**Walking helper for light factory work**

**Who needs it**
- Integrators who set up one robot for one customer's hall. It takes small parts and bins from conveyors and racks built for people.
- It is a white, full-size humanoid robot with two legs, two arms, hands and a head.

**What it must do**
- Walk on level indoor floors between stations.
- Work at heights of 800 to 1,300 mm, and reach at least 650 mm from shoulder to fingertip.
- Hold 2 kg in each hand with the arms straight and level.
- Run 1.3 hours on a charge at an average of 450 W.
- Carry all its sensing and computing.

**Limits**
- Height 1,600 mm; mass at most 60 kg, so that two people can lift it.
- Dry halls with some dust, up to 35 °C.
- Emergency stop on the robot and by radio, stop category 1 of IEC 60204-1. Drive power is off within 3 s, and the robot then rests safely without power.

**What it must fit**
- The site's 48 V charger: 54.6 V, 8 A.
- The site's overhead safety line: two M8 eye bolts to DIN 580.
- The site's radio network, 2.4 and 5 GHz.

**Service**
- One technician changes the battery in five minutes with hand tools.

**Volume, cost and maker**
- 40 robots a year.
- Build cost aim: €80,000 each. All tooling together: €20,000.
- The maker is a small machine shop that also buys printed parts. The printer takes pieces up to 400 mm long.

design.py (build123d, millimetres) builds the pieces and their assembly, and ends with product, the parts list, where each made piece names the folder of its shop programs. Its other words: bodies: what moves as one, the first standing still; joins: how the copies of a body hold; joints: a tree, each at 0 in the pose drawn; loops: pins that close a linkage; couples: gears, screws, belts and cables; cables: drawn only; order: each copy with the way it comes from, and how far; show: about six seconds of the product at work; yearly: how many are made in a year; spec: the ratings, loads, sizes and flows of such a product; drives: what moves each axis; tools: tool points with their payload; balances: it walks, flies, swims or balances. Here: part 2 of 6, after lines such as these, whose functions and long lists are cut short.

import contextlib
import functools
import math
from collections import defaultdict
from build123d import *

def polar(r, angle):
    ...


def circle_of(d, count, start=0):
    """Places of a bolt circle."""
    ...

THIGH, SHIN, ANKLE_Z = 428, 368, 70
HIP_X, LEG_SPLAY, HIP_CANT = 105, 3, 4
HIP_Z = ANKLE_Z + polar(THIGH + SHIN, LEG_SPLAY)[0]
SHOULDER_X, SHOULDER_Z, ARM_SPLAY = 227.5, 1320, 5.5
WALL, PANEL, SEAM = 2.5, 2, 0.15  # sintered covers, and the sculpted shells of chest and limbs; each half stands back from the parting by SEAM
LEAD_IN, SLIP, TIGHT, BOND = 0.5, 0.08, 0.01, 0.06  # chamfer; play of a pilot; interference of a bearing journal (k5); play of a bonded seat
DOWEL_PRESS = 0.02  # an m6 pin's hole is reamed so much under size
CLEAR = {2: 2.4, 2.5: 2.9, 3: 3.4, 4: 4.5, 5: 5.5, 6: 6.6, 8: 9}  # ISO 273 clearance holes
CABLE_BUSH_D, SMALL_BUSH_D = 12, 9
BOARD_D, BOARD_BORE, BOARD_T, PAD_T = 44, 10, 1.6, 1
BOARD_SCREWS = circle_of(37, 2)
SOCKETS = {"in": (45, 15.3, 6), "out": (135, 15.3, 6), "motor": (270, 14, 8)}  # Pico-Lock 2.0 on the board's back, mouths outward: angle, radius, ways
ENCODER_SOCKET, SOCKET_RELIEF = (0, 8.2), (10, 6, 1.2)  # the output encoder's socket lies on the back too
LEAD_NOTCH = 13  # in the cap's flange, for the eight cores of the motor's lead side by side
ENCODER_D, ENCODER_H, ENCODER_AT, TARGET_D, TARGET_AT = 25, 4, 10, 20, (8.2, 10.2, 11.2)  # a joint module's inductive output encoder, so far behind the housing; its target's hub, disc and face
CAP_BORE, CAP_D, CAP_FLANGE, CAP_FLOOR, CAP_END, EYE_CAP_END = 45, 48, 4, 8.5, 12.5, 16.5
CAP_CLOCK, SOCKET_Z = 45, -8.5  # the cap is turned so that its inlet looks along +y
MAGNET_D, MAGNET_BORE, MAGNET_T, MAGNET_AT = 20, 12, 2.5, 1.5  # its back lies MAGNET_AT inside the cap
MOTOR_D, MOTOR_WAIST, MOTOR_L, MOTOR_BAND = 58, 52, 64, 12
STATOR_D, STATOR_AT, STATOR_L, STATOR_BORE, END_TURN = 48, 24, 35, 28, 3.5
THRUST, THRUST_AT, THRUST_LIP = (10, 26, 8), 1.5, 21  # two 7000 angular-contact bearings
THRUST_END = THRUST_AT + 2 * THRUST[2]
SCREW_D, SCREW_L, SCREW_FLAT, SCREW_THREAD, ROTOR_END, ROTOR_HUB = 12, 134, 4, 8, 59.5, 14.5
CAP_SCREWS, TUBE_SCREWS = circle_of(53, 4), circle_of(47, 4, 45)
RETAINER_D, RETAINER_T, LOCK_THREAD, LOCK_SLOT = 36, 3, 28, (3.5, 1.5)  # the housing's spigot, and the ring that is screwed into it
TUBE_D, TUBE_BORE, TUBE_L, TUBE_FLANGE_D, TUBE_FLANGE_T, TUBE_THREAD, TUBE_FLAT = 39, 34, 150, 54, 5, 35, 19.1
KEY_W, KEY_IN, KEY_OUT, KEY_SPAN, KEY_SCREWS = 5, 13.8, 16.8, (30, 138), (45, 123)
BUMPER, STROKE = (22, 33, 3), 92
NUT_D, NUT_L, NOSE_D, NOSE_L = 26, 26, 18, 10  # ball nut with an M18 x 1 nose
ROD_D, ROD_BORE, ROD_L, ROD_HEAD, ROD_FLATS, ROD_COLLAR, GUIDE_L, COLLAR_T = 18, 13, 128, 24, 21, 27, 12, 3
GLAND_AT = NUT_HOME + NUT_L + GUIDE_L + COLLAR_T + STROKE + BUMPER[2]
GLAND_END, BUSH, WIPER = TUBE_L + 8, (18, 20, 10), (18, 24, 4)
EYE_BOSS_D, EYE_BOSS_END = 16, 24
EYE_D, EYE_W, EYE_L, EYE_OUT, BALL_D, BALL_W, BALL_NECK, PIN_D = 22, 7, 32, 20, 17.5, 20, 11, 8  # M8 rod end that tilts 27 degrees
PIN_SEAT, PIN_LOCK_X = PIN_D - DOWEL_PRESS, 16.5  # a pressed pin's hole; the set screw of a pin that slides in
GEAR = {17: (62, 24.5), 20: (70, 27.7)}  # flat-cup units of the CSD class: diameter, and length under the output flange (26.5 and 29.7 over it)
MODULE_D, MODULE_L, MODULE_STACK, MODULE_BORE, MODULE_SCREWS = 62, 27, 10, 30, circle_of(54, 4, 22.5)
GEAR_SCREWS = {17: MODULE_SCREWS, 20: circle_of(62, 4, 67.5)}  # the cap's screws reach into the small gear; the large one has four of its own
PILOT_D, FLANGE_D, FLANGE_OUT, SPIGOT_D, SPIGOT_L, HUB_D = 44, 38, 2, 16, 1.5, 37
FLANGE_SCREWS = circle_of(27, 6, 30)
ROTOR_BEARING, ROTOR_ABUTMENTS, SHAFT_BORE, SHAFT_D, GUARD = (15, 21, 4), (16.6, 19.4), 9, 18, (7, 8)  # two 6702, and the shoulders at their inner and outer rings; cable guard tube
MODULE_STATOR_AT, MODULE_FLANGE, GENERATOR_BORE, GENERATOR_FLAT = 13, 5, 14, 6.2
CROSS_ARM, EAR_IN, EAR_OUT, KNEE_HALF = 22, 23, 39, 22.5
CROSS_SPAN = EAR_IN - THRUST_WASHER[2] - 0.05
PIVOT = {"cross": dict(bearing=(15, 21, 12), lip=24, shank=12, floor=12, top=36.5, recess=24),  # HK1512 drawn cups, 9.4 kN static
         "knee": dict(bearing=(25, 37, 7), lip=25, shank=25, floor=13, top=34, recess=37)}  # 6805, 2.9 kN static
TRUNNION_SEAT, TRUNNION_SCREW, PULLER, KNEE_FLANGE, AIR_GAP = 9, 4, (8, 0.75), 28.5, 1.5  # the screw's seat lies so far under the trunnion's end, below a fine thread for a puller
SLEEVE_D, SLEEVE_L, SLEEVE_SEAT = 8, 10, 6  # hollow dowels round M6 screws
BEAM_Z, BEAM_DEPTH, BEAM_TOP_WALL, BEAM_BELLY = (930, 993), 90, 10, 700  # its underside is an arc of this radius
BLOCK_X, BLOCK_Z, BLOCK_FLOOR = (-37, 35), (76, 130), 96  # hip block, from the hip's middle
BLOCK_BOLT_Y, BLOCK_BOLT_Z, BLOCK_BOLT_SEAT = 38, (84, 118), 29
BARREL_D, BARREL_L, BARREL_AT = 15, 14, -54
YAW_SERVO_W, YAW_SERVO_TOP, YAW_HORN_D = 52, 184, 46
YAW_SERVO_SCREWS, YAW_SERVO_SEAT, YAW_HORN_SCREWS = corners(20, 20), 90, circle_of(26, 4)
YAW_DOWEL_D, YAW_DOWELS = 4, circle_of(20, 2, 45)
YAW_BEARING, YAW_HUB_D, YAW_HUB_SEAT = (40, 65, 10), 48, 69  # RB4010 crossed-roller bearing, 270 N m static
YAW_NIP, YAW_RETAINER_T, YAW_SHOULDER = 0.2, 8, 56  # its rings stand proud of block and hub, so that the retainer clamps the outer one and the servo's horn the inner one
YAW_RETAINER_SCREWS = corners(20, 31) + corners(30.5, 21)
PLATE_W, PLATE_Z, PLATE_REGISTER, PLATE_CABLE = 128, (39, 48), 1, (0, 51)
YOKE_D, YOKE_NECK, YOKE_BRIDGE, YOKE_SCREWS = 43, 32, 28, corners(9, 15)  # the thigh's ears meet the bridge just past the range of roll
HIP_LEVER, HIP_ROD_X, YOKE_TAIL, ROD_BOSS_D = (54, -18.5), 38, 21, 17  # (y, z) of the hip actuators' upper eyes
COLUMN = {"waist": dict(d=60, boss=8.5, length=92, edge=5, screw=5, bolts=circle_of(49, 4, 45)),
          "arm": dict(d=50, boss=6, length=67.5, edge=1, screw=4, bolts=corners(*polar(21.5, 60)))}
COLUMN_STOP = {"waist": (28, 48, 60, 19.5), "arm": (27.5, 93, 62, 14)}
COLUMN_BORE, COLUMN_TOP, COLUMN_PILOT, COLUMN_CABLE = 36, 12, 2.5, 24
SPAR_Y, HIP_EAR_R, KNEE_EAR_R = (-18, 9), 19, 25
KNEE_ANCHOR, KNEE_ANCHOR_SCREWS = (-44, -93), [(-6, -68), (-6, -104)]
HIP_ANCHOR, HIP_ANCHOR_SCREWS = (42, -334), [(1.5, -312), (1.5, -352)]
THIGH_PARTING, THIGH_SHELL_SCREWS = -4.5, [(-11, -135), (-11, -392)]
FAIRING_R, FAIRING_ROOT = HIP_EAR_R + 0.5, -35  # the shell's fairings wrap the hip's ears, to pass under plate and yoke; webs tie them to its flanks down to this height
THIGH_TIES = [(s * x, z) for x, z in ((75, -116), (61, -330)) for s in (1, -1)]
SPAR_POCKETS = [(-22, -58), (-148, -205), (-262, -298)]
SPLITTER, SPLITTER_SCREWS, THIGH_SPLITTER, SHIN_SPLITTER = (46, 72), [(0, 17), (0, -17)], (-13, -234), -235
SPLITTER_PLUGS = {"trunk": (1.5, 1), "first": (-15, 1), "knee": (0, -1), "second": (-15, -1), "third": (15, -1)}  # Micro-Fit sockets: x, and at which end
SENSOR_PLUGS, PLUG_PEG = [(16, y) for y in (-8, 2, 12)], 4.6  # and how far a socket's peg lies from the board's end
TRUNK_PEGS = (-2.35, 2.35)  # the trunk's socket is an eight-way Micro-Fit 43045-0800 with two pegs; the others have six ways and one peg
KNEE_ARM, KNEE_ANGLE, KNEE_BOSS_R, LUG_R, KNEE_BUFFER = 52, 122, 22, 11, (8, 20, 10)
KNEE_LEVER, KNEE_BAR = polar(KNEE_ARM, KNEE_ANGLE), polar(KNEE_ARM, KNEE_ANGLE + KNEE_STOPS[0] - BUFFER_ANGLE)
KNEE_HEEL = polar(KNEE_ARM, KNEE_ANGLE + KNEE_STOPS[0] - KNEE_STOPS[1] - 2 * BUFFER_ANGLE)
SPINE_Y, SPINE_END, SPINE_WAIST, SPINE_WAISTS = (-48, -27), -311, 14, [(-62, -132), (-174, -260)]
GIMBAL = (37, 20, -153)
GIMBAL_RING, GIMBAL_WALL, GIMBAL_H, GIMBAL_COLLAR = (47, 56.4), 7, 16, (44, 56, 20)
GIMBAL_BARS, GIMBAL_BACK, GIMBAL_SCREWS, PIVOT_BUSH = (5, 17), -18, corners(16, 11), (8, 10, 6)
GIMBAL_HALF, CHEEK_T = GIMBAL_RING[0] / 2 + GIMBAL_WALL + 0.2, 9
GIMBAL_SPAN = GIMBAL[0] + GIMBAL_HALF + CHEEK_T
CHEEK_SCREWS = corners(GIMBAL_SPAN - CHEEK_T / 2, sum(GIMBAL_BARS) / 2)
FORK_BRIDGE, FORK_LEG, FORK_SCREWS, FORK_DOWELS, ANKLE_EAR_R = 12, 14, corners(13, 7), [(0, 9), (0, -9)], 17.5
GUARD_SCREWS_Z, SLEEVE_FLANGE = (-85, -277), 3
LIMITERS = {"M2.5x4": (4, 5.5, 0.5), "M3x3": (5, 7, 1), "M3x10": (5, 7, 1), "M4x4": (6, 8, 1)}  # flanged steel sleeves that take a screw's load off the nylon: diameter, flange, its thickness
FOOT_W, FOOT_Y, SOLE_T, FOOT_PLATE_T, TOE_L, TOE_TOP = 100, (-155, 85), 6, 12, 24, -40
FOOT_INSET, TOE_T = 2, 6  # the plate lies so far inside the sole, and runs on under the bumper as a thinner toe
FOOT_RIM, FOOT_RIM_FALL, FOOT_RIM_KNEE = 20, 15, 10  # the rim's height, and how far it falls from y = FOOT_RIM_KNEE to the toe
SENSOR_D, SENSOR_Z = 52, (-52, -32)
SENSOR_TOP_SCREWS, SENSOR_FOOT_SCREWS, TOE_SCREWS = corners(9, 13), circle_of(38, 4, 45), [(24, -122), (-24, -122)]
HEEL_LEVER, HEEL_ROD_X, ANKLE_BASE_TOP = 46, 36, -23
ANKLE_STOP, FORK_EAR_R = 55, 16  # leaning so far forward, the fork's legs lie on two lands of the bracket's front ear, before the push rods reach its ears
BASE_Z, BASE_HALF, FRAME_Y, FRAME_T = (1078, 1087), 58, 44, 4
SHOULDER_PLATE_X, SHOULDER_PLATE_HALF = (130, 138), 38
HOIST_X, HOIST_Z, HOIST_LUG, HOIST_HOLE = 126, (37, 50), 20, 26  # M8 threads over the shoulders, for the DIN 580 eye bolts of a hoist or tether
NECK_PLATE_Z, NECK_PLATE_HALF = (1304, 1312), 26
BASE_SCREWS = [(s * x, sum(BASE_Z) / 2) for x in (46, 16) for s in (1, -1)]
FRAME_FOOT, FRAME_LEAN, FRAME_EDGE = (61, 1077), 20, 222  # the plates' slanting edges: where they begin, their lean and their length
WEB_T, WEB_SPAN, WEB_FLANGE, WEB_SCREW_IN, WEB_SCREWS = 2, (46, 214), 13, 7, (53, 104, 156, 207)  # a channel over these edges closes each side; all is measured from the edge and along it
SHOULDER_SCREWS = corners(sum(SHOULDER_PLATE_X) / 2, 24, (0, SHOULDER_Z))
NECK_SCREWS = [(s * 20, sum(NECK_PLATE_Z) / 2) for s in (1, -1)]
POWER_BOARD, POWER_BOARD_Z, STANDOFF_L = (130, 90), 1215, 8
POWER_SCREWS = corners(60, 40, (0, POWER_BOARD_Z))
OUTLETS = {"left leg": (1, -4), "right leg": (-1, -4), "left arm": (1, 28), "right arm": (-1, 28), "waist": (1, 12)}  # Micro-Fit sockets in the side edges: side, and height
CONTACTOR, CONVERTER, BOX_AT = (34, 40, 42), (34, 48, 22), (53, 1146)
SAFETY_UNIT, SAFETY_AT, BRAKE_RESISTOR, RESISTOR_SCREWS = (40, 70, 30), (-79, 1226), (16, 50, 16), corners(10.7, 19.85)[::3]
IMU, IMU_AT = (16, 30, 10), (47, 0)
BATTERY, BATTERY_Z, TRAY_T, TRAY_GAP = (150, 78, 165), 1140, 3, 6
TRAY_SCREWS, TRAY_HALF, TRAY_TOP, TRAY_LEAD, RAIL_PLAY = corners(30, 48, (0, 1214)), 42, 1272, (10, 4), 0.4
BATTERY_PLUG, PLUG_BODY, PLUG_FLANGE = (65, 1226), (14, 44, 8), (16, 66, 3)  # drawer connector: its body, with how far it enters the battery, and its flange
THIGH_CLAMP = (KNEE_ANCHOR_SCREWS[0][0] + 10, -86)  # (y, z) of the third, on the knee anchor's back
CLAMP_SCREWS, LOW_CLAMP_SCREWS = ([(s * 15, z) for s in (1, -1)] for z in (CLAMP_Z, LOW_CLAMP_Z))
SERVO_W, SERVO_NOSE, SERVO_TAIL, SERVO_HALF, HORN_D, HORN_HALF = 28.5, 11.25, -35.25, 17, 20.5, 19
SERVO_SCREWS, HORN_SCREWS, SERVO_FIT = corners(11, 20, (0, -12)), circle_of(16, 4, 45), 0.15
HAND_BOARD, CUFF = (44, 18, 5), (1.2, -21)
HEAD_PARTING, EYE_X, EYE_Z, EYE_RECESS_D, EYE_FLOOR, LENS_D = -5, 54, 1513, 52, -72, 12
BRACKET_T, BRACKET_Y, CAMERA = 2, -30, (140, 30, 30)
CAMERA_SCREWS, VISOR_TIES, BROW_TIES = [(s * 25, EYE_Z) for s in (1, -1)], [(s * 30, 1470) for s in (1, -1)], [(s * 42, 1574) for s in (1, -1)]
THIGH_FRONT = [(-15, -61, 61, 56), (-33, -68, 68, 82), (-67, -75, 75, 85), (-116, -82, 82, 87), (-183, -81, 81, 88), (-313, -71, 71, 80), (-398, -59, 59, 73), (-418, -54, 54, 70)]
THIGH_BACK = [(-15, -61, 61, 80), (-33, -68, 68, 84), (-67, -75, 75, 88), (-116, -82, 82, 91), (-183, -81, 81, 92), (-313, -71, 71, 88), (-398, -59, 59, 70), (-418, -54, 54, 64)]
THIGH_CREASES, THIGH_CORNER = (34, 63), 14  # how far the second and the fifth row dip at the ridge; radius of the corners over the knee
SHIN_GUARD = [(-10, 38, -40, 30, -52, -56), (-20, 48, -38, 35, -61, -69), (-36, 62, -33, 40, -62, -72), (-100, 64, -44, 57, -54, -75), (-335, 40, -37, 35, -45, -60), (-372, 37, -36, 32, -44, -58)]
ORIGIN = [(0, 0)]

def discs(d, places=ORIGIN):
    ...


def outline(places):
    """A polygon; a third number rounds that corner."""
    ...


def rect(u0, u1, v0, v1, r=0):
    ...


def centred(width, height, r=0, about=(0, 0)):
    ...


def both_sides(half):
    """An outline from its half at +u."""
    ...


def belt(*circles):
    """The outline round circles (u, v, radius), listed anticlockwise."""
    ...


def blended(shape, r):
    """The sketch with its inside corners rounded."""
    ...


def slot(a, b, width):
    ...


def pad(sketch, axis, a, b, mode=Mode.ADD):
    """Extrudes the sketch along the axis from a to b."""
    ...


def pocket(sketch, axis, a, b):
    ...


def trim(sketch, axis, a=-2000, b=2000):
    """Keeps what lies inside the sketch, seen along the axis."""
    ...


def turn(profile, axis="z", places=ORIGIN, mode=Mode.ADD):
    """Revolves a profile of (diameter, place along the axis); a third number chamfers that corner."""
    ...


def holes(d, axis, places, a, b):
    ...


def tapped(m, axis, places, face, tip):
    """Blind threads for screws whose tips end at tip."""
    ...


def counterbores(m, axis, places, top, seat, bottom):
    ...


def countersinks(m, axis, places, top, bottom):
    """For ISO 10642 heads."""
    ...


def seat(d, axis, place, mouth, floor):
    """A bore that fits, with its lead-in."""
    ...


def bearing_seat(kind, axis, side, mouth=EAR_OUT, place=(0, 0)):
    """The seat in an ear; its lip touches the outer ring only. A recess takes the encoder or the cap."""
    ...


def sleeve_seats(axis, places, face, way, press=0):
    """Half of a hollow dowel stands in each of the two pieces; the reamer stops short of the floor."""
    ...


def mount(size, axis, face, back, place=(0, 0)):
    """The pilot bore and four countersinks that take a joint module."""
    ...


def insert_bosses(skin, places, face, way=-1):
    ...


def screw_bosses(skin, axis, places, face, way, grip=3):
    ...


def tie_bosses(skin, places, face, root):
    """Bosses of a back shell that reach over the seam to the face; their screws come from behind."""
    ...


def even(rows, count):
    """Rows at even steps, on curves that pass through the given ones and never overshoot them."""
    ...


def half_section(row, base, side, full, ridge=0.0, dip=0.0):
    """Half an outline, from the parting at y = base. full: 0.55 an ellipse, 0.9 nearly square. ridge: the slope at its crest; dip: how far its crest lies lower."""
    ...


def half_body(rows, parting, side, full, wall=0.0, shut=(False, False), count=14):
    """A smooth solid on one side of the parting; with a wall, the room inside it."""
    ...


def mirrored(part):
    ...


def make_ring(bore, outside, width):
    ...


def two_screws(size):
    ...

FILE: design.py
def make_battery():
    """Two rails under its case hook round the tray's edges, and a land on its front stops against the tray."""
    (width, depth, height), edge, under = BATTERY, TRAY_HALF + RAIL_PLAY, -TRAY_T - RAIL_PLAY
    with BuildPart() as part:
        pad(rect(-width / 2, width / 2, 0, depth, 6), "z", 0, height)
        pad(centred(2 * edge + 8, 6, 0, (0, -3)) - rect(-edge, edge, under, 0) - rect(4 - edge, edge - 4, -6, 0), "y", 4, depth - 4)
        pad(centred(50, 20, 3, (0, TRAY_TOP - 22 - BATTERY_Z)), "y", 0, -TRAY_GAP)
        pocket(centred(PLUG_BODY[0] + 0.2, PLUG_BODY[1] + 0.2, 3.1, (BATTERY_PLUG[0], BATTERY_PLUG[1] - BATTERY_Z)), "y", 0, PLUG_BODY[2] + 0.5)  # socket
        for side in (1, -1):
            pad(Sketch() + [slot((depth - y, 75), (depth - y, 125), 3) for y in (10, 17, 24)], "x", side * width / 2, side * (width / 2 + 2))  # finger grips
        holes(4, "z", [(x, y - BATTERY_Y) for x, y in BATTERY_SCREWS], 0, 10)  # blind inserts in the bay under the cells
    return part.part


def make_brake_resistor():
    """The usual 50 W housing, which stands on z = 0, with the thermal fuse on its back."""
    width, length, height = BRAKE_RESISTOR
    with BuildPart() as part:
        pad(centred(width, height, 3, (0, height / 2)), "y", -length / 2, length / 2)
        pad(Sketch() + [rect(0, math.copysign(14.5, x), y - 5, y + 5, 1) for x, y in RESISTOR_SCREWS], "z", 0, 2)
        pad(centred(9, 18, 1), "z", height, height + 4)
        holes(CLEAR[3], "z", RESISTOR_SCREWS, 0, 2)
    return part.part


def make_stop_button():
    """16 mm mushroom button; the panel's face is z = 0."""
    with BuildPart() as part:
        turn([(0, 19), (29, 19, 3), (29, 11), (14, 9), (14, 4), (21, 4), (21, 0), (16, 0), (16, -24), (0, -24)])
    return part.part


def make_push_button():
    """16 mm button; the panel's face is z = 0."""
    with BuildPart() as part:
        turn([(0, 4), (12, 4, 0.5), (12, 3), (19, 3, 1), (19, 0), (16, 0), (16, -24), (0, -24)])
    return part.part


def make_charge_socket():
    """16 mm keyed socket; the panel's face is z = 0."""
    with BuildPart() as part:
        turn([(0, -6), (12, -6), (12, 4), (20, 4, 1), (20, 0), (16, 0), (16, -24), (0, -24)])
        pad(rect(-1, 1, 5, 7), "z", -6, 4)
    return part.part


def make_camera():
    """Its back lies on y = 0, and it looks to -y."""
    width, depth, height = CAMERA
    with BuildPart() as part:
        pad(centred(width, height, 8), "y", 0, -depth)
        pad(discs(LENS_D + 4, [(EYE_X, 0), (-EYE_X, 0)]), "y", -depth, -depth - 8)
        holes(3, "y", [(x, 0) for x, _ in CAMERA_SCREWS], 0, -8)
    return part.part


def make_hand_controller():
    breadth, length, height = HAND_BOARD
    with BuildPart() as part:
        pad(centred(length, breadth, 2), "z", 0, -height)
    return part.part


# Boards


def socket_windows():
    """Room for the driver board's sockets, and the way in for their plugs."""
    return Sketch() + [Rot(0, 0, angle) * rect(r - 4.8, 45, -ways - 3.3, ways + 3.3, 3) for angle, r, ways in SOCKETS.values()]


def make_driver_board():
    with BuildPart() as part:
        pad(discs(BOARD_D) - discs(BOARD_BORE), "z", 0, BOARD_T)
        holes(2.2, "z", BOARD_SCREWS, 0, BOARD_T)
    return part.part


def make_thermal_pad():
    """Insulates the driver board and leads its heat into the cap."""
    with BuildPart() as part:
        pad(discs(BOARD_D) - slot((0, 0), (0, BOARD_D), BOARD_BORE + 3) - socket_windows() - rect(-12, 12, 8, 30), "z", 0, PAD_T)
        holes(CLEAR[2], "z", BOARD_SCREWS, 0, PAD_T)
    return part.part


SPLITTER_PEGS = {name: [(x + u, end * (SPLITTER[1] / 2 - PLUG_PEG)) for u in (TRUNK_PEGS if name == "trunk" else (0,))] for name, (x, end) in SPLITTER_PLUGS.items()}


def make_splitter():
    """Shares out a leg's trunk; its sockets look out of both ends."""
    with BuildPart() as part:
        pad(centred(*SPLITTER, 2), "z", 0, BOARD_T)
        holes(3.2, "z", SPLITTER_SCREWS, 0, BOARD_T)
        holes(3, "z", [peg for pegs in SPLITTER_PEGS.values() for peg in pegs], 0, BOARD_T)
    return part.part


OUTLET_PEGS = [(side * (POWER_BOARD[0] / 2 - PLUG_PEG), z) for side, z in OUTLETS.values()]


def make_power_board():
    with BuildPart() as part:
        pad(centred(*POWER_BOARD), "z", 0, BOARD_T)
        holes(3.2, "z", [(x, z - POWER_BOARD_Z) for x, z in POWER_SCREWS], 0, BOARD_T)
        holes(3, "z", OUTLET_PEGS, 0, BOARD_T)
    return part.part


def clocked(places):
    """A housing's holes, as its cap sees them."""
    return [tuple(Vector(place).rotate(Axis.Z, -CAP_CLOCK))[:2] for place in places]


def motor_cap(d, screw, places, centre, end=CAP_END):
    """The cup that holds a driver board; z = 0 lies on the housing. centre: the profile from the back to the axis and up to the floor."""
    turn([(CAP_BORE, 2), (STATOR_D - SLIP, 2, 0.3), (STATOR_D - SLIP, 0), (d, 0, 0.3), (d, -CAP_FLANGE, LEAD_IN), (CAP_D, -CAP_FLANGE), (CAP_D, -end, 2), *centre, (CAP_BORE, -CAP_FLOOR)])
    holes(CLEAR[screw], "z", clocked(places), 0, -CAP_FLANGE)
    holes(2, "z", BOARD_SCREWS, -CAP_FLOOR, -end)
    pocket(socket_windows(), "z", -CAP_FLANGE, -end)
    pocket(Rot(0, 0, SOCKETS["motor"][0]) * rect(0, d, -LEAD_NOTCH / 2, LEAD_NOTCH / 2), "z", 2, -CAP_FLANGE)


# Linear actuator


def make_motor_housing():
    with BuildPart() as part:
        turn([(THRUST[1], -THRUST_AT - 2), (LOCK_THREAD, -THRUST_AT - 2), (LOCK_THREAD, RETAINER_T), (RETAINER_D - SLIP, RETAINER_T, 0.3), (RETAINER_D - SLIP, 0), (MOTOR_D, 0, LEAD_IN),
              (MOTOR_D, -MOTOR_BAND), (MOTOR_WAIST, -MOTOR_BAND), (MOTOR_WAIST, MOTOR_BAND - MOTOR_L), (MOTOR_D, MOTOR_BAND - MOTOR_L),
              (MOTOR_D, -MOTOR_L, LEAD_IN), (STATOR_D, -MOTOR_L, LEAD_IN), (STATOR_D, -STATOR_AT), (STATOR_D - 3, -STATOR_AT), (STATOR_D - 3, -THRUST_END - 2),
              (THRUST_LIP, -THRUST_END - 2), (THRUST_LIP, -THRUST_END), (THRUST[1], -THRUST_END)])
        tapped(3, "z", TUBE_SCREWS, 0, -11)
        tapped(2.5, "z", CAP_SCREWS, -MOTOR_L, 6 - MOTOR_L)
    return part.part


def make_eye_cap():
    with BuildPart() as part:
        motor_cap(MOTOR_D, 2.5, CAP_SCREWS, [(EYE_BOSS_D, -EYE_CAP_END), (EYE_BOSS_D, -EYE_BOSS_END, LEAD_IN), (8, -EYE_BOSS_END), (8, -CAP_FLOOR)], EYE_CAP_END)
        pocket(centred(*SOCKET_RELIEF[:2], 2.8, ENCODER_SOCKET), "z", -CAP_FLOOR, -CAP_FLOOR - SOCKET_RELIEF[2])
    return part.part


def make_plain_cap():
    relief = -CAP_FLOOR - SOCKET_RELIEF[2]
    with BuildPart() as part:
        motor_cap(MOTOR_D, 2.5, CAP_SCREWS, [(6, -CAP_END), (6, relief), (ENCODER_D, relief), (ENCODER_D, -CAP_FLOOR)])
    return part.part


def make_bearing_retainer():
    """M28 x 1; a pin spanner screws it down on the outer rings, and it meets nothing else."""
    width, depth = LOCK_SLOT
    with BuildPart() as part:
        turn([(THRUST_LIP, -THRUST_AT), (LOCK_THREAD, -THRUST_AT, 0.7), (LOCK_THREAD, RETAINER_T, LEAD_IN), (THRUST_LIP, RETAINER_T)])
        pocket(centred(2 * LOCK_THREAD, width), "z", RETAINER_T, RETAINER_T - depth)
    return part.part


def make_rotor_nut():
    """M8 x 1; it clamps rotor and bearings, and carries the encoder's magnet."""
    shoulder = -MOTOR_L - MAGNET_AT
    with BuildPart() as part:
        turn([(8, -ROTOR_END), (16, -ROTOR_END, 0.3), (16, shoulder), (MAGNET_BORE - BOND, shoulder), (MAGNET_BORE - BOND, shoulder - MAGNET_T, 0.3), (8, shoulder - MAGNET_T)])
        pocket(centred(20, 20) - centred(14, 20), "z", shoulder, shoulder + 3)
    return part.part


def make_guide_tube():
    """It seats on its flange alone: the recess is deeper than the housing's spigot."""
    recess = RETAINER_T + 0.3
    with BuildPart() as part:
        turn([(RETAINER_D, 0, LEAD_IN), (TUBE_FLANGE_D, 0, LEAD_IN), (TUBE_FLANGE_D, TUBE_FLANGE_T, LEAD_IN), (TUBE_D, TUBE_FLANGE_T), (TUBE_D, TUBE_L, LEAD_IN), (TUBE_THREAD, TUBE_L),
              (TUBE_THREAD, GLAND_AT - 2), (TUBE_BORE, GLAND_AT - 2), (TUBE_BORE, recess), (RETAINER_D, recess)])
        holes(CLEAR[3], "z", TUBE_SCREWS, 0, TUBE_FLANGE_T)
        for side in (1, -1):
            pocket(rect(-9, 9, KEY_SCREWS[0] - 8, KEY_SCREWS[1] + 8), "y", side * TUBE_FLAT, side * TUBE_D)
        holes(CLEAR[2.5], "y", [(0, z) for z in KEY_SCREWS], -TUBE_D, TUBE_D)
    return part.part


def make_guide_key():
    with BuildPart() as part:
        pad(rect(-KEY_W / 2, KEY_W / 2, KEY_IN, KEY_OUT), "z", *KEY_SPAN)
        holes(2.5, "y", [(0, z) for z in KEY_SCREWS], KEY_IN, KEY_OUT)
    return part.part


def make_guide_bushing():
    """Keyed to the rod by two flats, it slides on the tube's keys."""
    with BuildPart() as part:
        turn([(0, 0), (TUBE_BORE - 0.2, 0, LEAD_IN), (TUBE_BORE - 0.2, GUIDE_L, LEAD_IN), (0, GUIDE_L)])
        pocket(discs(ROD_HEAD + 0.1) & centred(40, ROD_FLATS + 0.1), "z", 0, GUIDE_L)
        for side in (1, -1):
            pocket(rect(-KEY_W / 2 - 0.1, KEY_W / 2 + 0.1, side * (KEY_IN - 1.2), side * TUBE_D, 1.6), "z", 0, GUIDE_L)
    return part.part


def make_push_rod():
    """z = 0 lies on the nut's shoulder."""
    collar, shank = GUIDE_L + COLLAR_T, ROD_D - 0.05
    with BuildPart() as part:
        turn([(NOSE_D, 0), (ROD_HEAD, 0, LEAD_IN), (ROD_HEAD, GUIDE_L), (ROD_COLLAR, GUIDE_L), (ROD_COLLAR, collar), (shank, collar), (shank, ROD_L, 1), (8, ROD_L),
              (8, ROD_L - 14), (ROD_BORE, ROD_L - 15.5), (ROD_BORE, NOSE_L + 3), (NOSE_D, NOSE_L + 3)])
        pocket(centred(40, 40) - centred(40, ROD_FLATS), "z", 0, GUIDE_L)
    return part.part


def make_front_cap():
    """M35 x 1, with a relief; it holds the rod's bush and wiper."""
    wiper = GLAND_END - WIPER[2]
    with BuildPart() as part:
        turn([(BUSH[1], GLAND_AT, 0.3), (TUBE_THREAD, GLAND_AT, 0.7), (TUBE_THREAD, TUBE_L - 2), (TUBE_THREAD - 1.6, TUBE_L - 2), (TUBE_THREAD - 1.6, TUBE_L), (TUBE_D, TUBE_L), (TUBE_D, TUBE_L + 3, LEAD_IN),
              (30, TUBE_L + 3), (30, GLAND_END, LEAD_IN), (WIPER[1], GLAND_END, 0.3), (WIPER[1], wiper), (ROD_D + 0.6, wiper), (ROD_D + 0.6, GLAND_AT + BUSH[2]), (BUSH[1], GLAND_AT + BUSH[2])])
        pocket(centred(40, 40) - centred(27, 40), "z", TUBE_L + 3, GLAND_END)
    return part.part


def make_bumper():
    with BuildPart() as part:
        pad(discs(BUMPER[1]) - discs(BUMPER[0]), "z", 0, BUMPER[2])
    return part.part


# Joint modules


def make_module_housing(size):
    """z = 0 lies on the gear."""
    d, length, stator, lip, abutment = GEAR[size][0], MODULE_L, STATOR_D, 1 + 2 * ROTOR_BEARING[2], ROTOR_ABUTMENTS[1]
    with BuildPart() as part:
        turn([(CAP_D, 0, 0.3), (d, 0, LEAD_IN), (d, -length), (stator, -length, LEAD_IN), (stator, -MODULE_STATOR_AT), (stator - 3, -MODULE_STATOR_AT), (stator - 3, -MODULE_FLANGE),
              (26, -MODULE_FLANGE), (26, -lip - 1.5), (abutment, -lip - 1.5), (abutment, -lip), (ROTOR_BEARING[1], -lip), (ROTOR_BEARING[1], -1, 0.3), (CAP_D, -1)])
        pocket(discs(d + 2) - blended(discs(stator + 6) + discs(7.6, MODULE_SCREWS), 4.5), "z", -MODULE_FLANGE, -length)
        holes(CLEAR[3], "z", GEAR_SCREWS[size], 0, -length)
        if d > MODULE_D:
            tapped(3, "z", MODULE_SCREWS, -length, 8 - length)
    return part.part


def make_module_cap():
    with BuildPart() as part:
        motor_cap(MODULE_D, 3, MODULE_SCREWS, [(ENCODER_D, -CAP_END, 0.3), (ENCODER_D, -ENCODER_AT), (TARGET_D + 2, -ENCODER_AT), (TARGET_D + 2, -CAP_FLOOR)])
        pocket(slot((0, 0), (0, ENCODER_D / 2), SOCKET_RELIEF[0] + 2), "z", -CAP_FLOOR, -CAP_END)  # for the encoder's lead
    return part.part


def make_rotor_shaft():
    """Hollow for the cable; a flat drives the wave generator. z = 0 lies on the gear."""
    journal, lip = ROTOR_BEARING[0] + TIGHT, 1 + 2 * ROTOR_BEARING[2]
    shoulder, rotor, nose = -MODULE_L - MAGNET_AT, SHAFT_D - BOND, GENERATOR_BORE - BOND
    with BuildPart() as part:
        turn([(SHAFT_BORE, 8), (nose, 8, LEAD_IN), (nose, -1), (journal, -1.5), (journal, -lip), (ROTOR_ABUTMENTS[0], -lip), (ROTOR_ABUTMENTS[0], -lip - 1), (rotor, -lip - 1.5), (rotor, shoulder, LEAD_IN),
              (MAGNET_BORE - BOND, shoulder), (MAGNET_BORE - BOND, shoulder - MAGNET_T, 0.3), (SHAFT_BORE, shoulder - MAGNET_T)])
        pocket(rect(GENERATOR_FLAT, 9, -9, 9), "z", -1, 8)
    return part.part


def column_pilot(face, back):
    """The boss that centres a column, and the cable's way through it."""
    pad(discs(COLUMN_BORE - SLIP), "z", face, face + COLUMN_PILOT)
    holes(COLUMN_CABLE, "z", ORIGIN, back, face + COLUMN_PILOT)


def make_column(kind):
    """The tube under a joint module's output, whose face is z = 0."""
    d, boss, length, edge, m, bolts = COLUMN[kind].values()
    r, angle, collar, depth = COLUMN_STOP[kind]
    apex, (u, v) = -PIN_D / 2 / math.sin(math.radians(angle)), polar(60, 90 - angle)
    lug = both_sides([(0, apex), (u, apex + v), (60, -60)]) & discs(collar + 8)
    with BuildPart() as part:
        turn([(SHAFT_BORE + 2, SPIGOT_L), (SPIGOT_D - SLIP, SPIGOT_L, 0.3), (SPIGOT_D - SLIP, 0), (HUB_D, 0, LEAD_IN), (HUB_D, -boss), (collar, -boss, edge), *[(collar, -depth), (d, -depth)] * (collar > d), (d, -length, LEAD_IN),
              (COLUMN_BORE, -length, LEAD_IN), (COLUMN_BORE, -COLUMN_TOP), (SHAFT_BORE + 2, -COLUMN_TOP)])
        holes(CLEAR[4], "z", FLANGE_SCREWS, 0, -COLUMN_TOP)
        tapped(m, "z", bolts, -length, 2 * m - length)
        pocket(discs(collar + 6) - blended(discs(2 * r - PIN_D - 1) + lug, 4.5), "z", 0, -depth)
        if kind == "waist":
            holes(14, "z", circle_of(68, 4, 45), 0, -27)  # reliefs for the key
    return part.part


# Pelvis and hips


def hip_frame(side=1):
    """z is the yaw axis, and +x points outward."""
    return Pos(side * HIP_X, 0, HIP_Z) * Rot(0, -side * HIP_CANT, 0) * Rot(0, 0, 90 - side * 90)


def on_hip(x, z):
    """(x, z) in the pelvis of a place on the left hip block."""
    place = (hip_frame() * Pos(x, 0, z)).position
    return place.X, place.Z


BARRELS = [(s * on_hip(BARREL_AT, BLOCK_BOLT_Z[0])[0], on_hip(BARREL_AT, BLOCK_BOLT_Z[0])[1]) for s in (1, -1)]
BLOCK_BOLTS = [(s * BLOCK_BOLT_Y, z) for z in BLOCK_BOLT_Z for s in (1, -1)]


def make_pelvis_beam():
    low, high = BEAM_Z
    flank = lambda z: HIP_X + BLOCK_X[0] / math.cos(math.radians(HIP_CANT)) - (z - HIP_Z) * math.tan(math.radians(HIP_CANT))
    with BuildPart() as part:
        pad(both_sides([(flank(low), low), (flank(high), high)]) & discs(2 * BEAM_BELLY, [(0, low + BEAM_BELLY)]), "y", -BEAM_DEPTH / 2, BEAM_DEPTH / 2)
        pocket(centred(108, 58, 9) + centred(64, 78, 9), "z", low, high - BEAM_TOP_WALL)
        column_pilot(high, high - BEAM_TOP_WALL)
        holes(3, "y", LOW_CLAMP_SCREWS, BEAM_DEPTH / 2, BEAM_DEPTH / 2 - 8)
        holes(CLEAR[5], "z", COLUMN["waist"]["bolts"], high, high - BEAM_TOP_WALL)
        for side in (1, -1):
            holes(BARREL_D, "y", BARRELS, side * BEAM_DEPTH / 2, side * (BEAM_DEPTH / 2 - BARREL_L))
            for d, places, depth in ((CLEAR[6], BLOCK_BOLTS[:2], 31), (6, BLOCK_BOLTS[2:], 28)):
                add(hip_frame(side) * pad(discs(d, places), "x", BLOCK_X[0] + 1, BLOCK_X[0] - depth, Mode.PRIVATE), mode=Mode.SUBTRACT)
            mouth, floor = BLOCK_X[0] + 1, BLOCK_X[0] - SLEEVE_SEAT
            with Locations(hip_frame(side)):  # the hollow dowels' seats end in the drill's point
                turn([(0, mouth), (SLEEVE_D, mouth), (SLEEVE_D, floor), (0, floor - 1.5)], "x", BLOCK_BOLTS[2:], Mode.SUBTRACT)
    return part.part


def make_barrel_nut():
    with BuildPart() as part:
        turn([(0, 0), (BARREL_D - 0.1, 0, LEAD_IN), (BARREL_D - 0.1, -BARREL_L, LEAD_IN), (0, -BARREL_L)])
        holes(6, "x", [(0, BLOCK_BOLT_Y - BEAM_DEPTH / 2)], -BARREL_D, BARREL_D)
    return part.part


def make_hip_block():
    low, high = BLOCK_Z
    face, ring = low + YAW_NIP, low + YAW_BEARING[2]
    with BuildPart() as part:
        pad(outline([(BLOCK_X[0], -BEAM_DEPTH / 2), (BLOCK_X[1], -BEAM_DEPTH / 2, 2), (BLOCK_X[1], BEAM_DEPTH / 2, 2), (BLOCK_X[0], BEAM_DEPTH / 2)]), "z", face, high)
        pocket(centred(YAW_SERVO_W + 0.2, YAW_SERVO_W + 0.2, 5.1), "z", high, BLOCK_FLOOR)
        seat(YAW_BEARING[1], "z", (0, 0), face, ring)
        holes(YAW_SHOULDER, "z", ORIGIN, ring, ring + 1)
        holes(YAW_HORN_D + 1, "z", ORIGIN, ring, BLOCK_FLOOR)
        counterbores(3, "z", YAW_SERVO_SCREWS, ring, YAW_SERVO_SEAT, BLOCK_FLOOR)
        tapped(4, "z", YAW_RETAINER_SCREWS, face, low + 12)
        counterbores(6, "x", BLOCK_BOLTS, BLOCK_X[1], BLOCK_BOLT_SEAT, BLOCK_X[0])
        sleeve_seats("x", BLOCK_BOLTS[2:], BLOCK_X[0], 1, DOWEL_PRESS)
        holes(13, "x", [(s * (BLOCK_BOLT_Y - 2), sum(BLOCK_BOLT_Z) / 2) for s in (1, -1)], BLOCK_X[0], BLOCK_X[1] - 8)  # they lighten it
    return part.part


def make_yaw_retainer():
    with BuildPart() as part:
        pad(centred(2 * BLOCK_X[1], 74, 8) - discs(YAW_SHOULDER), "z", 0, YAW_RETAINER_T)
        holes(CLEAR[4], "z", YAW_RETAINER_SCREWS, 0, YAW_RETAINER_T)
    return part.part


def make_yaw_hub():
    low, shoulder, journal = PLATE_Z[1] - PLATE_REGISTER, BLOCK_Z[0], YAW_BEARING[0] + TIGHT
    top = shoulder + YAW_BEARING[2] - YAW_NIP
    with BuildPart() as part:
        turn([(8, low), (YAW_HUB_D - SLIP, low, 0.3), (YAW_HUB_D - SLIP, shoulder - 1, 0.3), (YAW_HORN_D, shoulder - 1), (YAW_HORN_D, shoulder), (journal, shoulder), (journal, top, LEAD_IN), (8, top)])
        counterbores(5, "z", YAW_HORN_SCREWS, low, YAW_HUB_SEAT, top)
        holes(YAW_DOWEL_D - DOWEL_PRESS, "z", YAW_DOWELS, top, top - 8)
        holes(CLEAR[4], "z", YAW_DOWELS, top - 8, low)  # for the punch that drives them out
        tapped(5, "z", YOKE_SCREWS, low, low + 11.5)
    return part.part

def make_hip_plate():
    low, high = PLATE_Z
    with BuildPart() as part:
        pad(both_sides([(34, -25, 12), (PLATE_W / 2, -5, 10), (PLATE_W / 2, 24, 10), (20, 63, 12)]), "z", low, high)
        pocket(Sketch() + [rect(side * 29, side * 54, -6, 24, 7) for side in (1, -1)], "z", high, low + 3)
        holes(YAW_HUB_D, "z", ORIGIN, high, high - PLATE_REGISTER)
        holes(CLEAR[5], "z", YOKE_SCREWS, low, high)
        holes(CABLE_BUSH_D, "z", [PLATE_CABLE], low, high)
    return part.part


def make_hip_yoke():
    """The roll bearings sit in its ears; the hip actuators are bolted to its tail."""
    top, (y, z), half = PLATE_Z[0], HIP_LEVER, HIP_ROD_X - BALL_W / 2
    with BuildPart() as part:
        arch = [(-EAR_OUT, 0), (-EAR_IN, 0), (-EAR_IN, YOKE_BRIDGE, 4.5), (EAR_IN, YOKE_BRIDGE, 4.5), (EAR_IN, 0), (EAR_OUT, 0), (EAR_OUT, top), (-EAR_OUT, top)]
        pad(outline(arch), "x", -YOKE_NECK / 2, YOKE_NECK / 2)
        pad(blended(discs(YOKE_D) + rect(-YOKE_NECK / 2, YOKE_NECK / 2, 0, top), 6.5), "y", -EAR_OUT, -EAR_IN)
        pad(outline([(EAR_IN, 15), (y + 10, 15, 6), (y + 10, z - 10, 9), (EAR_IN + 14, z - 10, 6), (EAR_IN, -17)]), "x", -YOKE_TAIL, YOKE_TAIL)
        pad(discs(ROD_BOSS_D, [HIP_LEVER]), "x", -half, half)
        bearing_seat("cross", "y", -1)
        bearing_seat("cross", "y", 1, y + 10)
        holes(8, "x", [HIP_LEVER], -half, half)
        counterbores(5, "z", YOKE_SCREWS, 16, YOKE_BRIDGE + 5.5, top)
    return part.part


def make_cross():
    span, arm, pivot = CROSS_SPAN, CROSS_ARM / 2, PIVOT["cross"]
    with BuildPart() as part:
        pad(both_sides([(arm, -span), (arm, -arm, 5.5), (span, -arm), (span, arm), (arm, arm, 5.5), (arm, span)]), "z", -arm, arm)
        for axis in "xy":
            for side in (1, -1):
                seat(pivot["shank"], axis, (0, 0), side * span, side * pivot["floor"])
            holes(TRUNNION_SCREW, axis, ORIGIN, -span, span)
    return part.part


def make_trunnion(kind, stock=0.0):
    """z = 0 is the joint's middle. It slides into its hub and carries the encoder's magnet on a spigot; its screw's counterbore is threaded for a puller. stock: left for grinding."""
    (bore, _, width), lip, shank, floor, top, _ = PIVOT[kind].values()
    end, spigot, shank = top + MAGNET_T, MAGNET_BORE - BOND, shank - 0.02 + stock
    seat_at, wide, hole = end - TRUNNION_SEAT, PULLER[0], CLEAR[TRUNNION_SCREW]
    if kind == "cross":  # the needles run on it, and its shoulder bears on the cross
        floor += 0.5
        outside = [(shank, CROSS_SPAN), (bore + stock, CROSS_SPAN, 0.2), (bore + stock, top, 0.3)]
    else:
        outside = [(shank, lip - 1), (bore + TIGHT, lip - 0.5), (bore + TIGHT, lip + width), (KNEE_FLANGE, lip + width), (KNEE_FLANGE, top, 0.3)]
    with BuildPart() as part:
        turn([(hole, floor), (shank, floor, LEAD_IN), *outside, (spigot, top), (spigot, end, 0.3), (wide, end), (wide, seat_at), (hole, seat_at)])
    return part.part


def make_bearing_cap():
    d, floor = PIVOT["cross"]["recess"] + 0.04, PIVOT["cross"]["top"] + 0.3
    with BuildPart() as part:
        turn([(0, EAR_OUT + 3), (16, EAR_OUT + 3), (30, EAR_OUT + 1), (30, EAR_OUT), (d, EAR_OUT), (d, floor, 0.3), (19, floor), (19, EAR_OUT + 0.8), (0, EAR_OUT + 0.8)])
    return part.part


# Thigh


def make_left_thigh_plate():
    front, back = SPAR_Y
    with BuildPart() as part:
        waist = outline([(-HIP_EAR_R, 0), (front, -60), (front, 60 - THIGH, 40), (-KNEE_EAR_R + 0.5, 4 - THIGH), (KNEE_EAR_R - 1.5, 8 - THIGH), (back, 46 - THIGH, 40), (back, -50, 40), (HIP_EAR_R - 0.5, -4)])
        pad(blended(waist + discs(2 * HIP_EAR_R) + discs(2 * KNEE_EAR_R, [(0, -THIGH)]), 10), "x", EAR_IN, EAR_OUT)
        pocket(Sketch() + [rect(front + 4, back - 4, low, high, 6) for high, low in SPAR_POCKETS], "x", EAR_OUT, EAR_IN + 4)
        bearing_seat("cross", "x", 1)
        bearing_seat("knee", "x", 1, place=(0, -THIGH))
        counterbores(6, "x", KNEE_ANCHOR_SCREWS + HIP_ANCHOR_SCREWS, EAR_OUT, EAR_IN + 10, EAR_IN)
        sleeve_seats("x", KNEE_ANCHOR_SCREWS + HIP_ANCHOR_SCREWS, EAR_IN, 1)
        holes(PIN_D, "x", [(KNEE_BAR[0], KNEE_BAR[1] - THIGH)], EAR_IN, EAR_IN + 8)
        splitter = [(THIGH_SPLITTER[0], THIGH_SPLITTER[1] + v) for _, v in SPLITTER_SCREWS]
        tapped(3, "x", THIGH_SHELL_SCREWS + splitter, EAR_OUT, EAR_OUT - 6)
    return part.part


def make_right_thigh_plate():
    return mirrored(make_left_thigh_plate())


def make_knee_anchor():
    y, z = KNEE_ANCHOR
    with BuildPart() as part:
        pad(belt((y, z, 11), (*KNEE_ANCHOR_SCREWS[1], 10), (*KNEE_ANCHOR_SCREWS[0], 10)), "x", -EAR_IN, EAR_IN)
        pocket(rect(-BALL_W / 2 - 0.1, BALL_W / 2 + 0.1, z - 30, z + 50), "y", y - 20, y + 15)
        holes(PIN_D, "x", [KNEE_ANCHOR], -EAR_IN, EAR_IN)
        holes(4, "y", [(PIN_LOCK_X, z)], y, y - 12)
        holes(20, "x", [(y + 30, z + 7)], -EAR_IN, EAR_IN)
        holes(3, "y", [(x, THIGH_CLAMP[1]) for x, _ in CLAMP_SCREWS], THIGH_CLAMP[0], y + 30)
        for side in (1, -1):
            tapped(6, "x", KNEE_ANCHOR_SCREWS, side * EAR_IN, side * (EAR_IN - 15))
            sleeve_seats("x", KNEE_ANCHOR_SCREWS, side * EAR_IN, -side, DOWEL_PRESS)
    return part.part


def make_hip_anchor():
    with BuildPart() as part:
        pad(belt((*HIP_ANCHOR, 11), (*HIP_ANCHOR_SCREWS[0], 7.5), (*HIP_ANCHOR_SCREWS[1], 7.5)), "x", -EAR_IN, EAR_IN)
        holes(8, "x", [HIP_ANCHOR], -EAR_IN, EAR_IN)
        holes(24, "x", [(HIP_ANCHOR[0] - 26, HIP_ANCHOR[1] + 1)], -EAR_IN, EAR_IN)
        for side in (1, -1):
            tapped(6, "x", HIP_ANCHOR_SCREWS, side * EAR_IN, side * (EAR_IN - 15))
            sleeve_seats("x", HIP_ANCHOR_SCREWS, side * EAR_IN, -side, DOWEL_PRESS)
    return part.part


def make_knee_buffer():
    return make_ring(*KNEE_BUFFER)


@functools.cache
def thigh_front_body(wall):
    """Three lofts with a ridge, which meet in two chevrons."""
    rows = [(z + (k == 0) * 0.2 - (z == THIGH_FRONT[-1][0]) * 0.2, x0 + wall, x1 - wall, depth - 1.2 * wall + 1) for k, (z, x0, x1, depth) in enumerate(THIGH_FRONT)] if wall else THIGH_FRONT
    base, (high, low) = THIGH_PARTING - SEAM + bool(wall), THIGH_CREASES
    bands = [[half_section(row, base, -1, 0.62, 0.24, a + (b - a) * k / (count - 1)) for k, row in enumerate(even(band, count))]
             for band, count, a, b in ((rows[:2], 2, 0, high), (rows[1:5], 8, high, low), (rows[4:], 10, low, 0))]
    return Solid(Shell([Face(bands[0][0]), *(face for band in bands for face in Shell.make_loft(band).faces()), Face(bands[-1][-1])])).fix()


def thigh_front(k):
    """The front is too long for the printer, so its lower chevron is a seam"""
    skin, (z, _, half, _), up = thigh_front_body(0), THIGH_FRONT[4], 1 - 2 * k
    add(skin - thigh_front_body(PANEL))
    trim(both_sides([(0, z - THIGH_CREASES[1] + up * SEAM), (2 * half, z + THIGH_CREASES[1] + up * SEAM), (2 * half, z + up * 300)]), "y")
    insert_bosses(skin, THIGH_TIES[2 * k:2 * k + 2], THIGH_PARTING - SEAM)
    for side in (1, -1):
        screw_bosses(skin, "x", [THIGH_SHELL_SCREWS[k]], side * EAR_OUT, side, 4)


def make_lower_thigh_front():
    with BuildPart() as part:
        thigh_front(1)
        (z, _, half, _), r = THIGH_FRONT[-1], THIGH_CORNER
        pocket(centred(200, 2 * r, 0, (0, z)) - both_sides([(half + 0.5, z - 0.2, r), (half + 30, z + 100)]), "y", -100, 0)
    return part.part


def make_upper_thigh_front():
    (rim, _, half, _), inner, outer = THIGH_FRONT[0], EAR_IN + 1.5, FAIRING_R + WALL
    wrap = slot((0, 0), (0, FAIRING_ROOT), 2 * outer) - slot((0, 0), (0, FAIRING_ROOT), 2 * FAIRING_R)
    with BuildPart() as part:
        thigh_front(0)
        for side in (1, -1):
            ear = outline([(side * inner, rim), (side * 28, -3), (side * 28, 11, 2), (side * 44, 17, 2), (side * 44, -4), (side * 58, rim)])
            add(pad(ear, "y", -2 * outer, -outer / 2, Mode.PRIVATE) & pad(wrap, "x", 0, side * half, Mode.PRIVATE))  # fairing of the hip's ear
            add(pad(rect(side * inner, side * 2 * half, FAIRING_ROOT, rim), "y", -outer, -FAIRING_R, Mode.PRIVATE) & thigh_front_body(0))
    return part.part


def make_thigh_back():
    skin = half_body(THIGH_BACK, THIGH_PARTING, 1, 0.88)
    with BuildPart() as part:
        add(skin - half_body(THIGH_BACK, THIGH_PARTING, 1, 0.88, PANEL))
        tie_bosses(skin, THIGH_TIES, THIGH_PARTING - SEAM, THIGH_PARTING + SEAM)
        trim(outline([(-20, -26), (25, -26, 20), (110, -95), (110, 96 - THIGH), (20, 58 - THIGH, 25), (7, 24 - THIGH), (-20, 24 - THIGH)]), "x")  # room for hip and knee to bend
    return part.part


# Shin and foot


def make_shin_spine():
    front, back = SPINE_Y
    pivot, half = PIVOT["knee"], KNEE_HALF
    with BuildPart() as part:
        head = belt((0, 0, KNEE_BOSS_R), (*KNEE_LEVER, LUG_R), (front + 9, -44, 9)) + belt((0, 0, KNEE_BOSS_R), (*KNEE_HEEL, LUG_R))
        body = outline([(front, -44), (front, SPINE_END + 22, 12), (-FORK_LEG, SPINE_END), (FORK_LEG, SPINE_END), (FORK_LEG - 6, SPINE_END + 20, 8), (back, SPINE_END + 44, 12), (back, -44)])
        pad(blended(head + body, 9), "x", -half, half)
        pocket(rect(-BALL_W / 2 - 0.1, BALL_W / 2 + 0.1, 15, 70, 5.5), "y", -60, 60)
        pocket(centred(2 * half - 18, 140), "y", KNEE_BOSS_R - 2, 60)  # the cable passes through the heel
        holes(PIN_D, "x", [KNEE_LEVER], -half, half)
        holes(4, "y", [(PIN_LOCK_X, KNEE_LEVER[1])], KNEE_LEVER[0], KNEE_LEVER[0] - 13)
        for side in (1, -1):
            seat(pivot["shank"], "x", (0, 0), side * half, side * pivot["floor"])
        holes(TRUNNION_SCREW, "x", ORIGIN, -half, half)
        pocket(slot((-28, -4), (-33, -30), 18), "x", -half, half)
        pocket(Sketch() + [rect(side * SPINE_WAIST, side * 40, low, high, 7) for side in (1, -1) for high, low in SPINE_WAISTS], "y", front, -15)
        pocket(rect(-9.5, 9.5, SHIN_SPLITTER + 26, -94, 7), "y", back, front + 9)  # cable channel
        counterbores(5, "y", [(x, GIMBAL[2] + z) for x, z in GIMBAL_SCREWS], front, front + 9, back)
        counterbores(3, "y", [(0, z) for z in GUARD_SCREWS_Z], 0, front + 10, front)
        tapped(3, "y", [(0, SHIN_SPLITTER + v) for _, v in SPLITTER_SCREWS], back, back - 6)
        tapped(5, "z", FORK_SCREWS, SPINE_END, SPINE_END + 9.5)
        holes(YAW_DOWEL_D, "z", FORK_DOWELS, SPINE_END, SPINE_END + 8)
    return part.part


def make_ankle_fork():
    top = SHIN + SPINE_END
    with BuildPart() as part:
        pad(blended(discs(2 * FORK_EAR_R) + rect(-FORK_LEG, FORK_LEG, 0, top), 6.5), "x", -EAR_OUT, EAR_OUT)
        pocket(rect(-EAR_IN, EAR_IN, -40, top - FORK_BRIDGE, 6.5), "y", -30, 30)
        for side in (1, -1):
            bearing_seat("cross", "x", side)
        counterbores(5, "z", FORK_SCREWS, 0, top - 6.5, top)
        holes(YAW_DOWEL_D - DOWEL_PRESS, "z", FORK_DOWELS, top - FORK_BRIDGE, top)
    return part.part


def make_gimbal_bracket():
    """Two bars, and the web between the ankle actuators' rings; z = 0 is their axis."""
    x, y, _ = GIMBAL
    web, (gap, top), front = x - GIMBAL_HALF, GIMBAL_BARS, SPINE_Y[1]
    with BuildPart() as part:
        pad(both_sides([(GIMBAL_SPAN, front), (GIMBAL_SPAN, GIMBAL_BACK), (web, GIMBAL_BACK, 4.5), (web, y + 11)]), "z", -top, top)
        for side in (1, -1):
            pocket(rect(side * 26, side * 99, -gap, gap, 4.5), "y", front, GIMBAL_BACK)
        holes(PIN_SEAT, "x", [(y, 0)], -web, web)
        holes(5, "y", GIMBAL_SCREWS, front, GIMBAL_BACK)
        counterbores(4, "y", CHEEK_SCREWS, front, front + 4, GIMBAL_BACK)
    return part.part


def make_gimbal_cheek():
    """Screwed behind the bars' ends, it carries a ring's outer pin."""
    eye, top = (GIMBAL[1], 0), GIMBAL_BARS[1]
    with BuildPart() as part:
        pad(outline([(GIMBAL_BACK, -top), (GIMBAL_BACK + 14, -top, 10), (eye[0] + 11, -8, 8), (eye[0] + 11, 8, 8), (GIMBAL_BACK + 14, top, 10), (GIMBAL_BACK, top)]), "x", -CHEEK_T / 2, CHEEK_T / 2)
        holes(PIN_SEAT, "x", [eye], -CHEEK_T, CHEEK_T)
        tapped(4, "y", [(0, z) for _, z in CHEEK_SCREWS[:2]], GIMBAL_BACK, GIMBAL_BACK + 11)
    return part.part


def make_gimbal_ring():
    width, length = GIMBAL_RING
    with BuildPart() as part:
        pad(centred(width + 2 * GIMBAL_WALL, length + 2 * GIMBAL_WALL, 12) - centred(width, length, 6), "z", -GIMBAL_H / 2, GIMBAL_H / 2)
        for axis in "xy":
            holes(PIVOT_BUSH[1], axis, ORIGIN, -length, length)
    return part.part


def make_gimbal_collar():
    width, length, height = GIMBAL_COLLAR
    with BuildPart() as part:
        pad(centred(width, length, 7), "z", -height / 2, height / 2)
        seat(TUBE_D + 0.1, "z", (0, 0), -height / 2, height / 2)
        holes(CLEAR[3], "z", TUBE_SCREWS, -height / 2, height / 2)
        holes(PIN_SEAT, "y", ORIGIN, -length, length)
    return part.part


def make_rod_sleeve():
    """Shields an ankle actuator on its outer side, +x; z = 0 lies on the collar."""
    length, half, wall = 180, 25, 2
    with BuildPart() as part:
        pad(outline([(-2, 0), (29, 0), (22.5, length), (9, length - 6), (-2, 70)]), "y", -half, half)
        pocket(outline([(-9, SLEEVE_FLANGE), (29 - wall, SLEEVE_FLANGE), (22.5 - wall, length + 1), (-9, length + 1)]), "y", wall - half, half - wall)
        pocket(discs(TUBE_D + 0.6) + centred(12, 2 * (half - wall)), "z", 0, SLEEVE_FLANGE)
        holes(LIMITERS["M3x3"][0], "z", TUBE_SCREWS[::3], 0, SLEEVE_FLANGE)
    return part.part


@functools.cache
def shin_guard_body(wall):
    sections = []
    for k, (z, half, flank, x, y, ridge) in enumerate(SHIN_GUARD):
        past = bool(wall) * ((k == 0) - (k == len(SHIN_GUARD) - 1)) * 0.2
        thick = wall * (1.5 if k < 2 else 1.1)
        sections.append(Plane.XY.offset(z + past) * both_sides([(half - thick, 10 + wall), (half - thick, flank + thick / 3, 5), (x - thick / 2, y + thick, 5), (0, ridge + thick, 14)]))
    with BuildPart() as body:
        loft(sections, ruled=True)
    return body.part


def make_shin_guard():
    skin = shin_guard_body(0)
    with BuildPart() as part:
        add(skin - shin_guard_body(PANEL))
        insert_bosses(skin, [(0, z) for z in GUARD_SCREWS_Z], SPINE_Y[0])
        trim(outline([(-90, 0), (-28, 0), (-28, -30, 6), (-8, -48, 10), (-20, -122, 6), (-29, -130, 4), (-29, -176, 4), (-18, -192, 10), (-22, -380), (-90, -380)]), "x")
        trim(both_sides([(80, 0), (80, -334), (0, -369, 8)]), "y")
    return part.part


def make_ankle_bracket():
    low, half, r = SENSOR_Z[1], HEEL_ROD_X - BALL_W / 2, ANKLE_EAR_R
    with BuildPart() as part:
        pad(centred(32, 2 * EAR_OUT) - [rect(side * 14, side * 40, -14, 14, 8.5) for side in (1, -1)], "z", low, ANKLE_BASE_TOP)  # its waist clears the fork's ears
        pad(both_sides([(16, low), (32, -16, 14), (32, -5, 4), (10, r, 10)]), "y", -EAR_OUT, -EAR_IN)
        pad(outline([(EAR_IN, low), (EAR_OUT, low), (HEEL_LEVER + 9, -16, 6), (HEEL_LEVER + 9, 16, 4), (EAR_IN, 16)]), "x", -16, 16)
        pad(discs(ROD_BOSS_D, [(HEEL_LEVER, 0)]), "x", -half, half)
        pocket(outline([(-EAR_OUT, low), (6 - EAR_OUT, low), (-EAR_OUT, low + 6)]), "x", -32, 32)  # the shin guard's tip passes here
        for side in (1, -1):
            pocket(Rot(0, 0, ANKLE_STOP) * rect(-FORK_LEG, FORK_LEG, 10, 60), "x", side * (EAR_IN - 0.5), side * EAR_OUT)
        bearing_seat("cross", "y", -1)
        bearing_seat("cross", "y", 1, HEEL_LEVER + 9)
        holes(8, "x", [(HEEL_LEVER, 0)], -half, half)
        counterbores(4, "z", SENSOR_TOP_SCREWS, ANKLE_BASE_TOP, low + 4.5, low)
    return part.part


def foot_outline(inset=0):
    toe, heel = FOOT_Y
    return both_sides([(FOOT_W / 2 - inset, toe + inset, 14 - inset), (FOOT_W / 2 - inset, heel - inset, 24 - inset)])


def make_sole():
    with BuildPart() as part:
        pad(foot_outline(), "z", 0, SOLE_T)
        holes(12, "z", SENSOR_FOOT_SCREWS, 0, SOLE_T)  # the sensor's screws come out through them
    return part.part


def make_foot_plate():
    low = SOLE_T - ANKLE_Z
    top, nose = low + FOOT_PLATE_T, FOOT_Y[0] + TOE_L
    with BuildPart() as part:
        pad(foot_outline(FOOT_INSET), "z", low, top + FOOT_RIM)
        pocket(rect(-44, 44, -200, FOOT_Y[1] - 6, 18), "z", top, top + FOOT_RIM)
        trim(outline([(FOOT_Y[0], low), (100, low), (100, top + FOOT_RIM), (FOOT_RIM_KNEE, top + FOOT_RIM), (nose, top + FOOT_RIM - FOOT_RIM_FALL), (nose, low + TOE_T), (FOOT_Y[0], low + TOE_T)]), "x")
        pocket(rect(-41, 41, -112, -30, 9) + rect(-41, 41, 30, 76, 15), "z", top, low + 3)
        countersinks(5, "z", SENSOR_FOOT_SCREWS, low, top)
        holes(4, "z", TOE_SCREWS, low, top)
    return part.part


def make_toe_bumper():
    """A cap that stands on the plate's toe. Its skirt ends above the sole, so that no step loads it."""
    low, nose = SOLE_T - ANKLE_Z, FOOT_Y[0] + TOE_L
    deck = low + FOOT_PLATE_T
    with BuildPart() as part:
        pad(foot_outline() & rect(-60, 60, -200, nose - 0.2), "z", low + 1, TOE_TOP + 1)
        pad(rect(-42.5, 42.5, nose - 1, nose + 17), "z", deck, TOE_TOP + 1)
        trim(discs(1000, [(0, TOE_TOP - 500)]), "y")
        pocket(foot_outline(FOOT_INSET - 0.3), "z", low, low + TOE_T)
        pocket(rect(-40, 40, FOOT_Y[0] + 5, nose - 4, 6), "z", low, TOE_TOP - 6)
        holes(LIMITERS["M4x4"][0], "z", TOE_SCREWS, deck, deck + 4)
        holes(LIMITERS["M4x4"][1] + 0.7, "z", TOE_SCREWS, deck + 4, TOE_TOP + 1)
    return part.part


# Torso frame


def make_base_plate():
    with BuildPart() as part:
        pad(centred(2 * BASE_HALF, 2 * FRAME_Y), "z", *BASE_Z)
        mount(20, "z", BASE_Z[1], BASE_Z[0])
        holes(PIN_SEAT, "z", [(0, COLUMN_STOP["waist"][0])], *BASE_Z)
        holes(CLEAR[3], "z", [(IMU_AT[0], IMU_AT[1] + v) for _, v in two_screws(IMU)], *BASE_Z)
        for side in (1, -1):
            tapped(4, "y", BASE_SCREWS, side * FRAME_Y, side * (FRAME_Y - 8))
    return part.part


def make_shoulder_plate():
    """z = 0 is the shoulder's axis."""
    inner, outer = SHOULDER_PLATE_X
    with BuildPart() as part:
        pad(blended(centred(2 * FRAME_Y, 2 * SHOULDER_PLATE_HALF) + rect(-HOIST_LUG / 2, HOIST_LUG / 2, 0, HOIST_Z[1]), 5.5), "x", inner, outer)
        pad(rect(HOIST_X - HOIST_LUG / 2, outer, -HOIST_LUG / 2, HOIST_LUG / 2), "z", *HOIST_Z)
        holes(8, "z", [(HOIST_X, 0)], *HOIST_Z)
        mount(20, "x", inner, outer)
        for side in (1, -1):
            tapped(4, "y", [(x, z - SHOULDER_Z) for x, z in SHOULDER_SCREWS[:2]], side * FRAME_Y, side * (FRAME_Y - 8))
    return part.part


def make_neck_plate():
    with BuildPart() as part:
        pad(centred(2 * NECK_PLATE_HALF, 2 * FRAME_Y), "z", *NECK_PLATE_Z)
        holes(CLEAR[2.5], "z", [(-u, -v) for u, v in SERVO_SCREWS], *NECK_PLATE_Z)
        holes(HORN_D + 2, "z", ORIGIN, NECK_PLATE_Z[1], NECK_PLATE_Z[1] - 3)
        for side in (1, -1):
            tapped(4, "y", NECK_SCREWS, side * FRAME_Y, side * (FRAME_Y - 8))
    return part.part


def box_screws(size, x, z=BOX_AT[1]):
    return [(x, z + v) for _, v in two_screws(size)]


def on_edge(inward, along):
    """(x, z) of a place that is given from the left slanting edge of the front and back plates."""
    up, out = polar(along, 90 - FRAME_LEAN), polar(-inward, -FRAME_LEAN)
    return FRAME_FOOT[0] + up[0] + out[0], FRAME_FOOT[1] + up[1] + out[1]


WEB_THREADS = [(s * x, z) for along in WEB_SCREWS for x, z in [on_edge(WEB_SCREW_IN, along)] for s in (1, -1)]
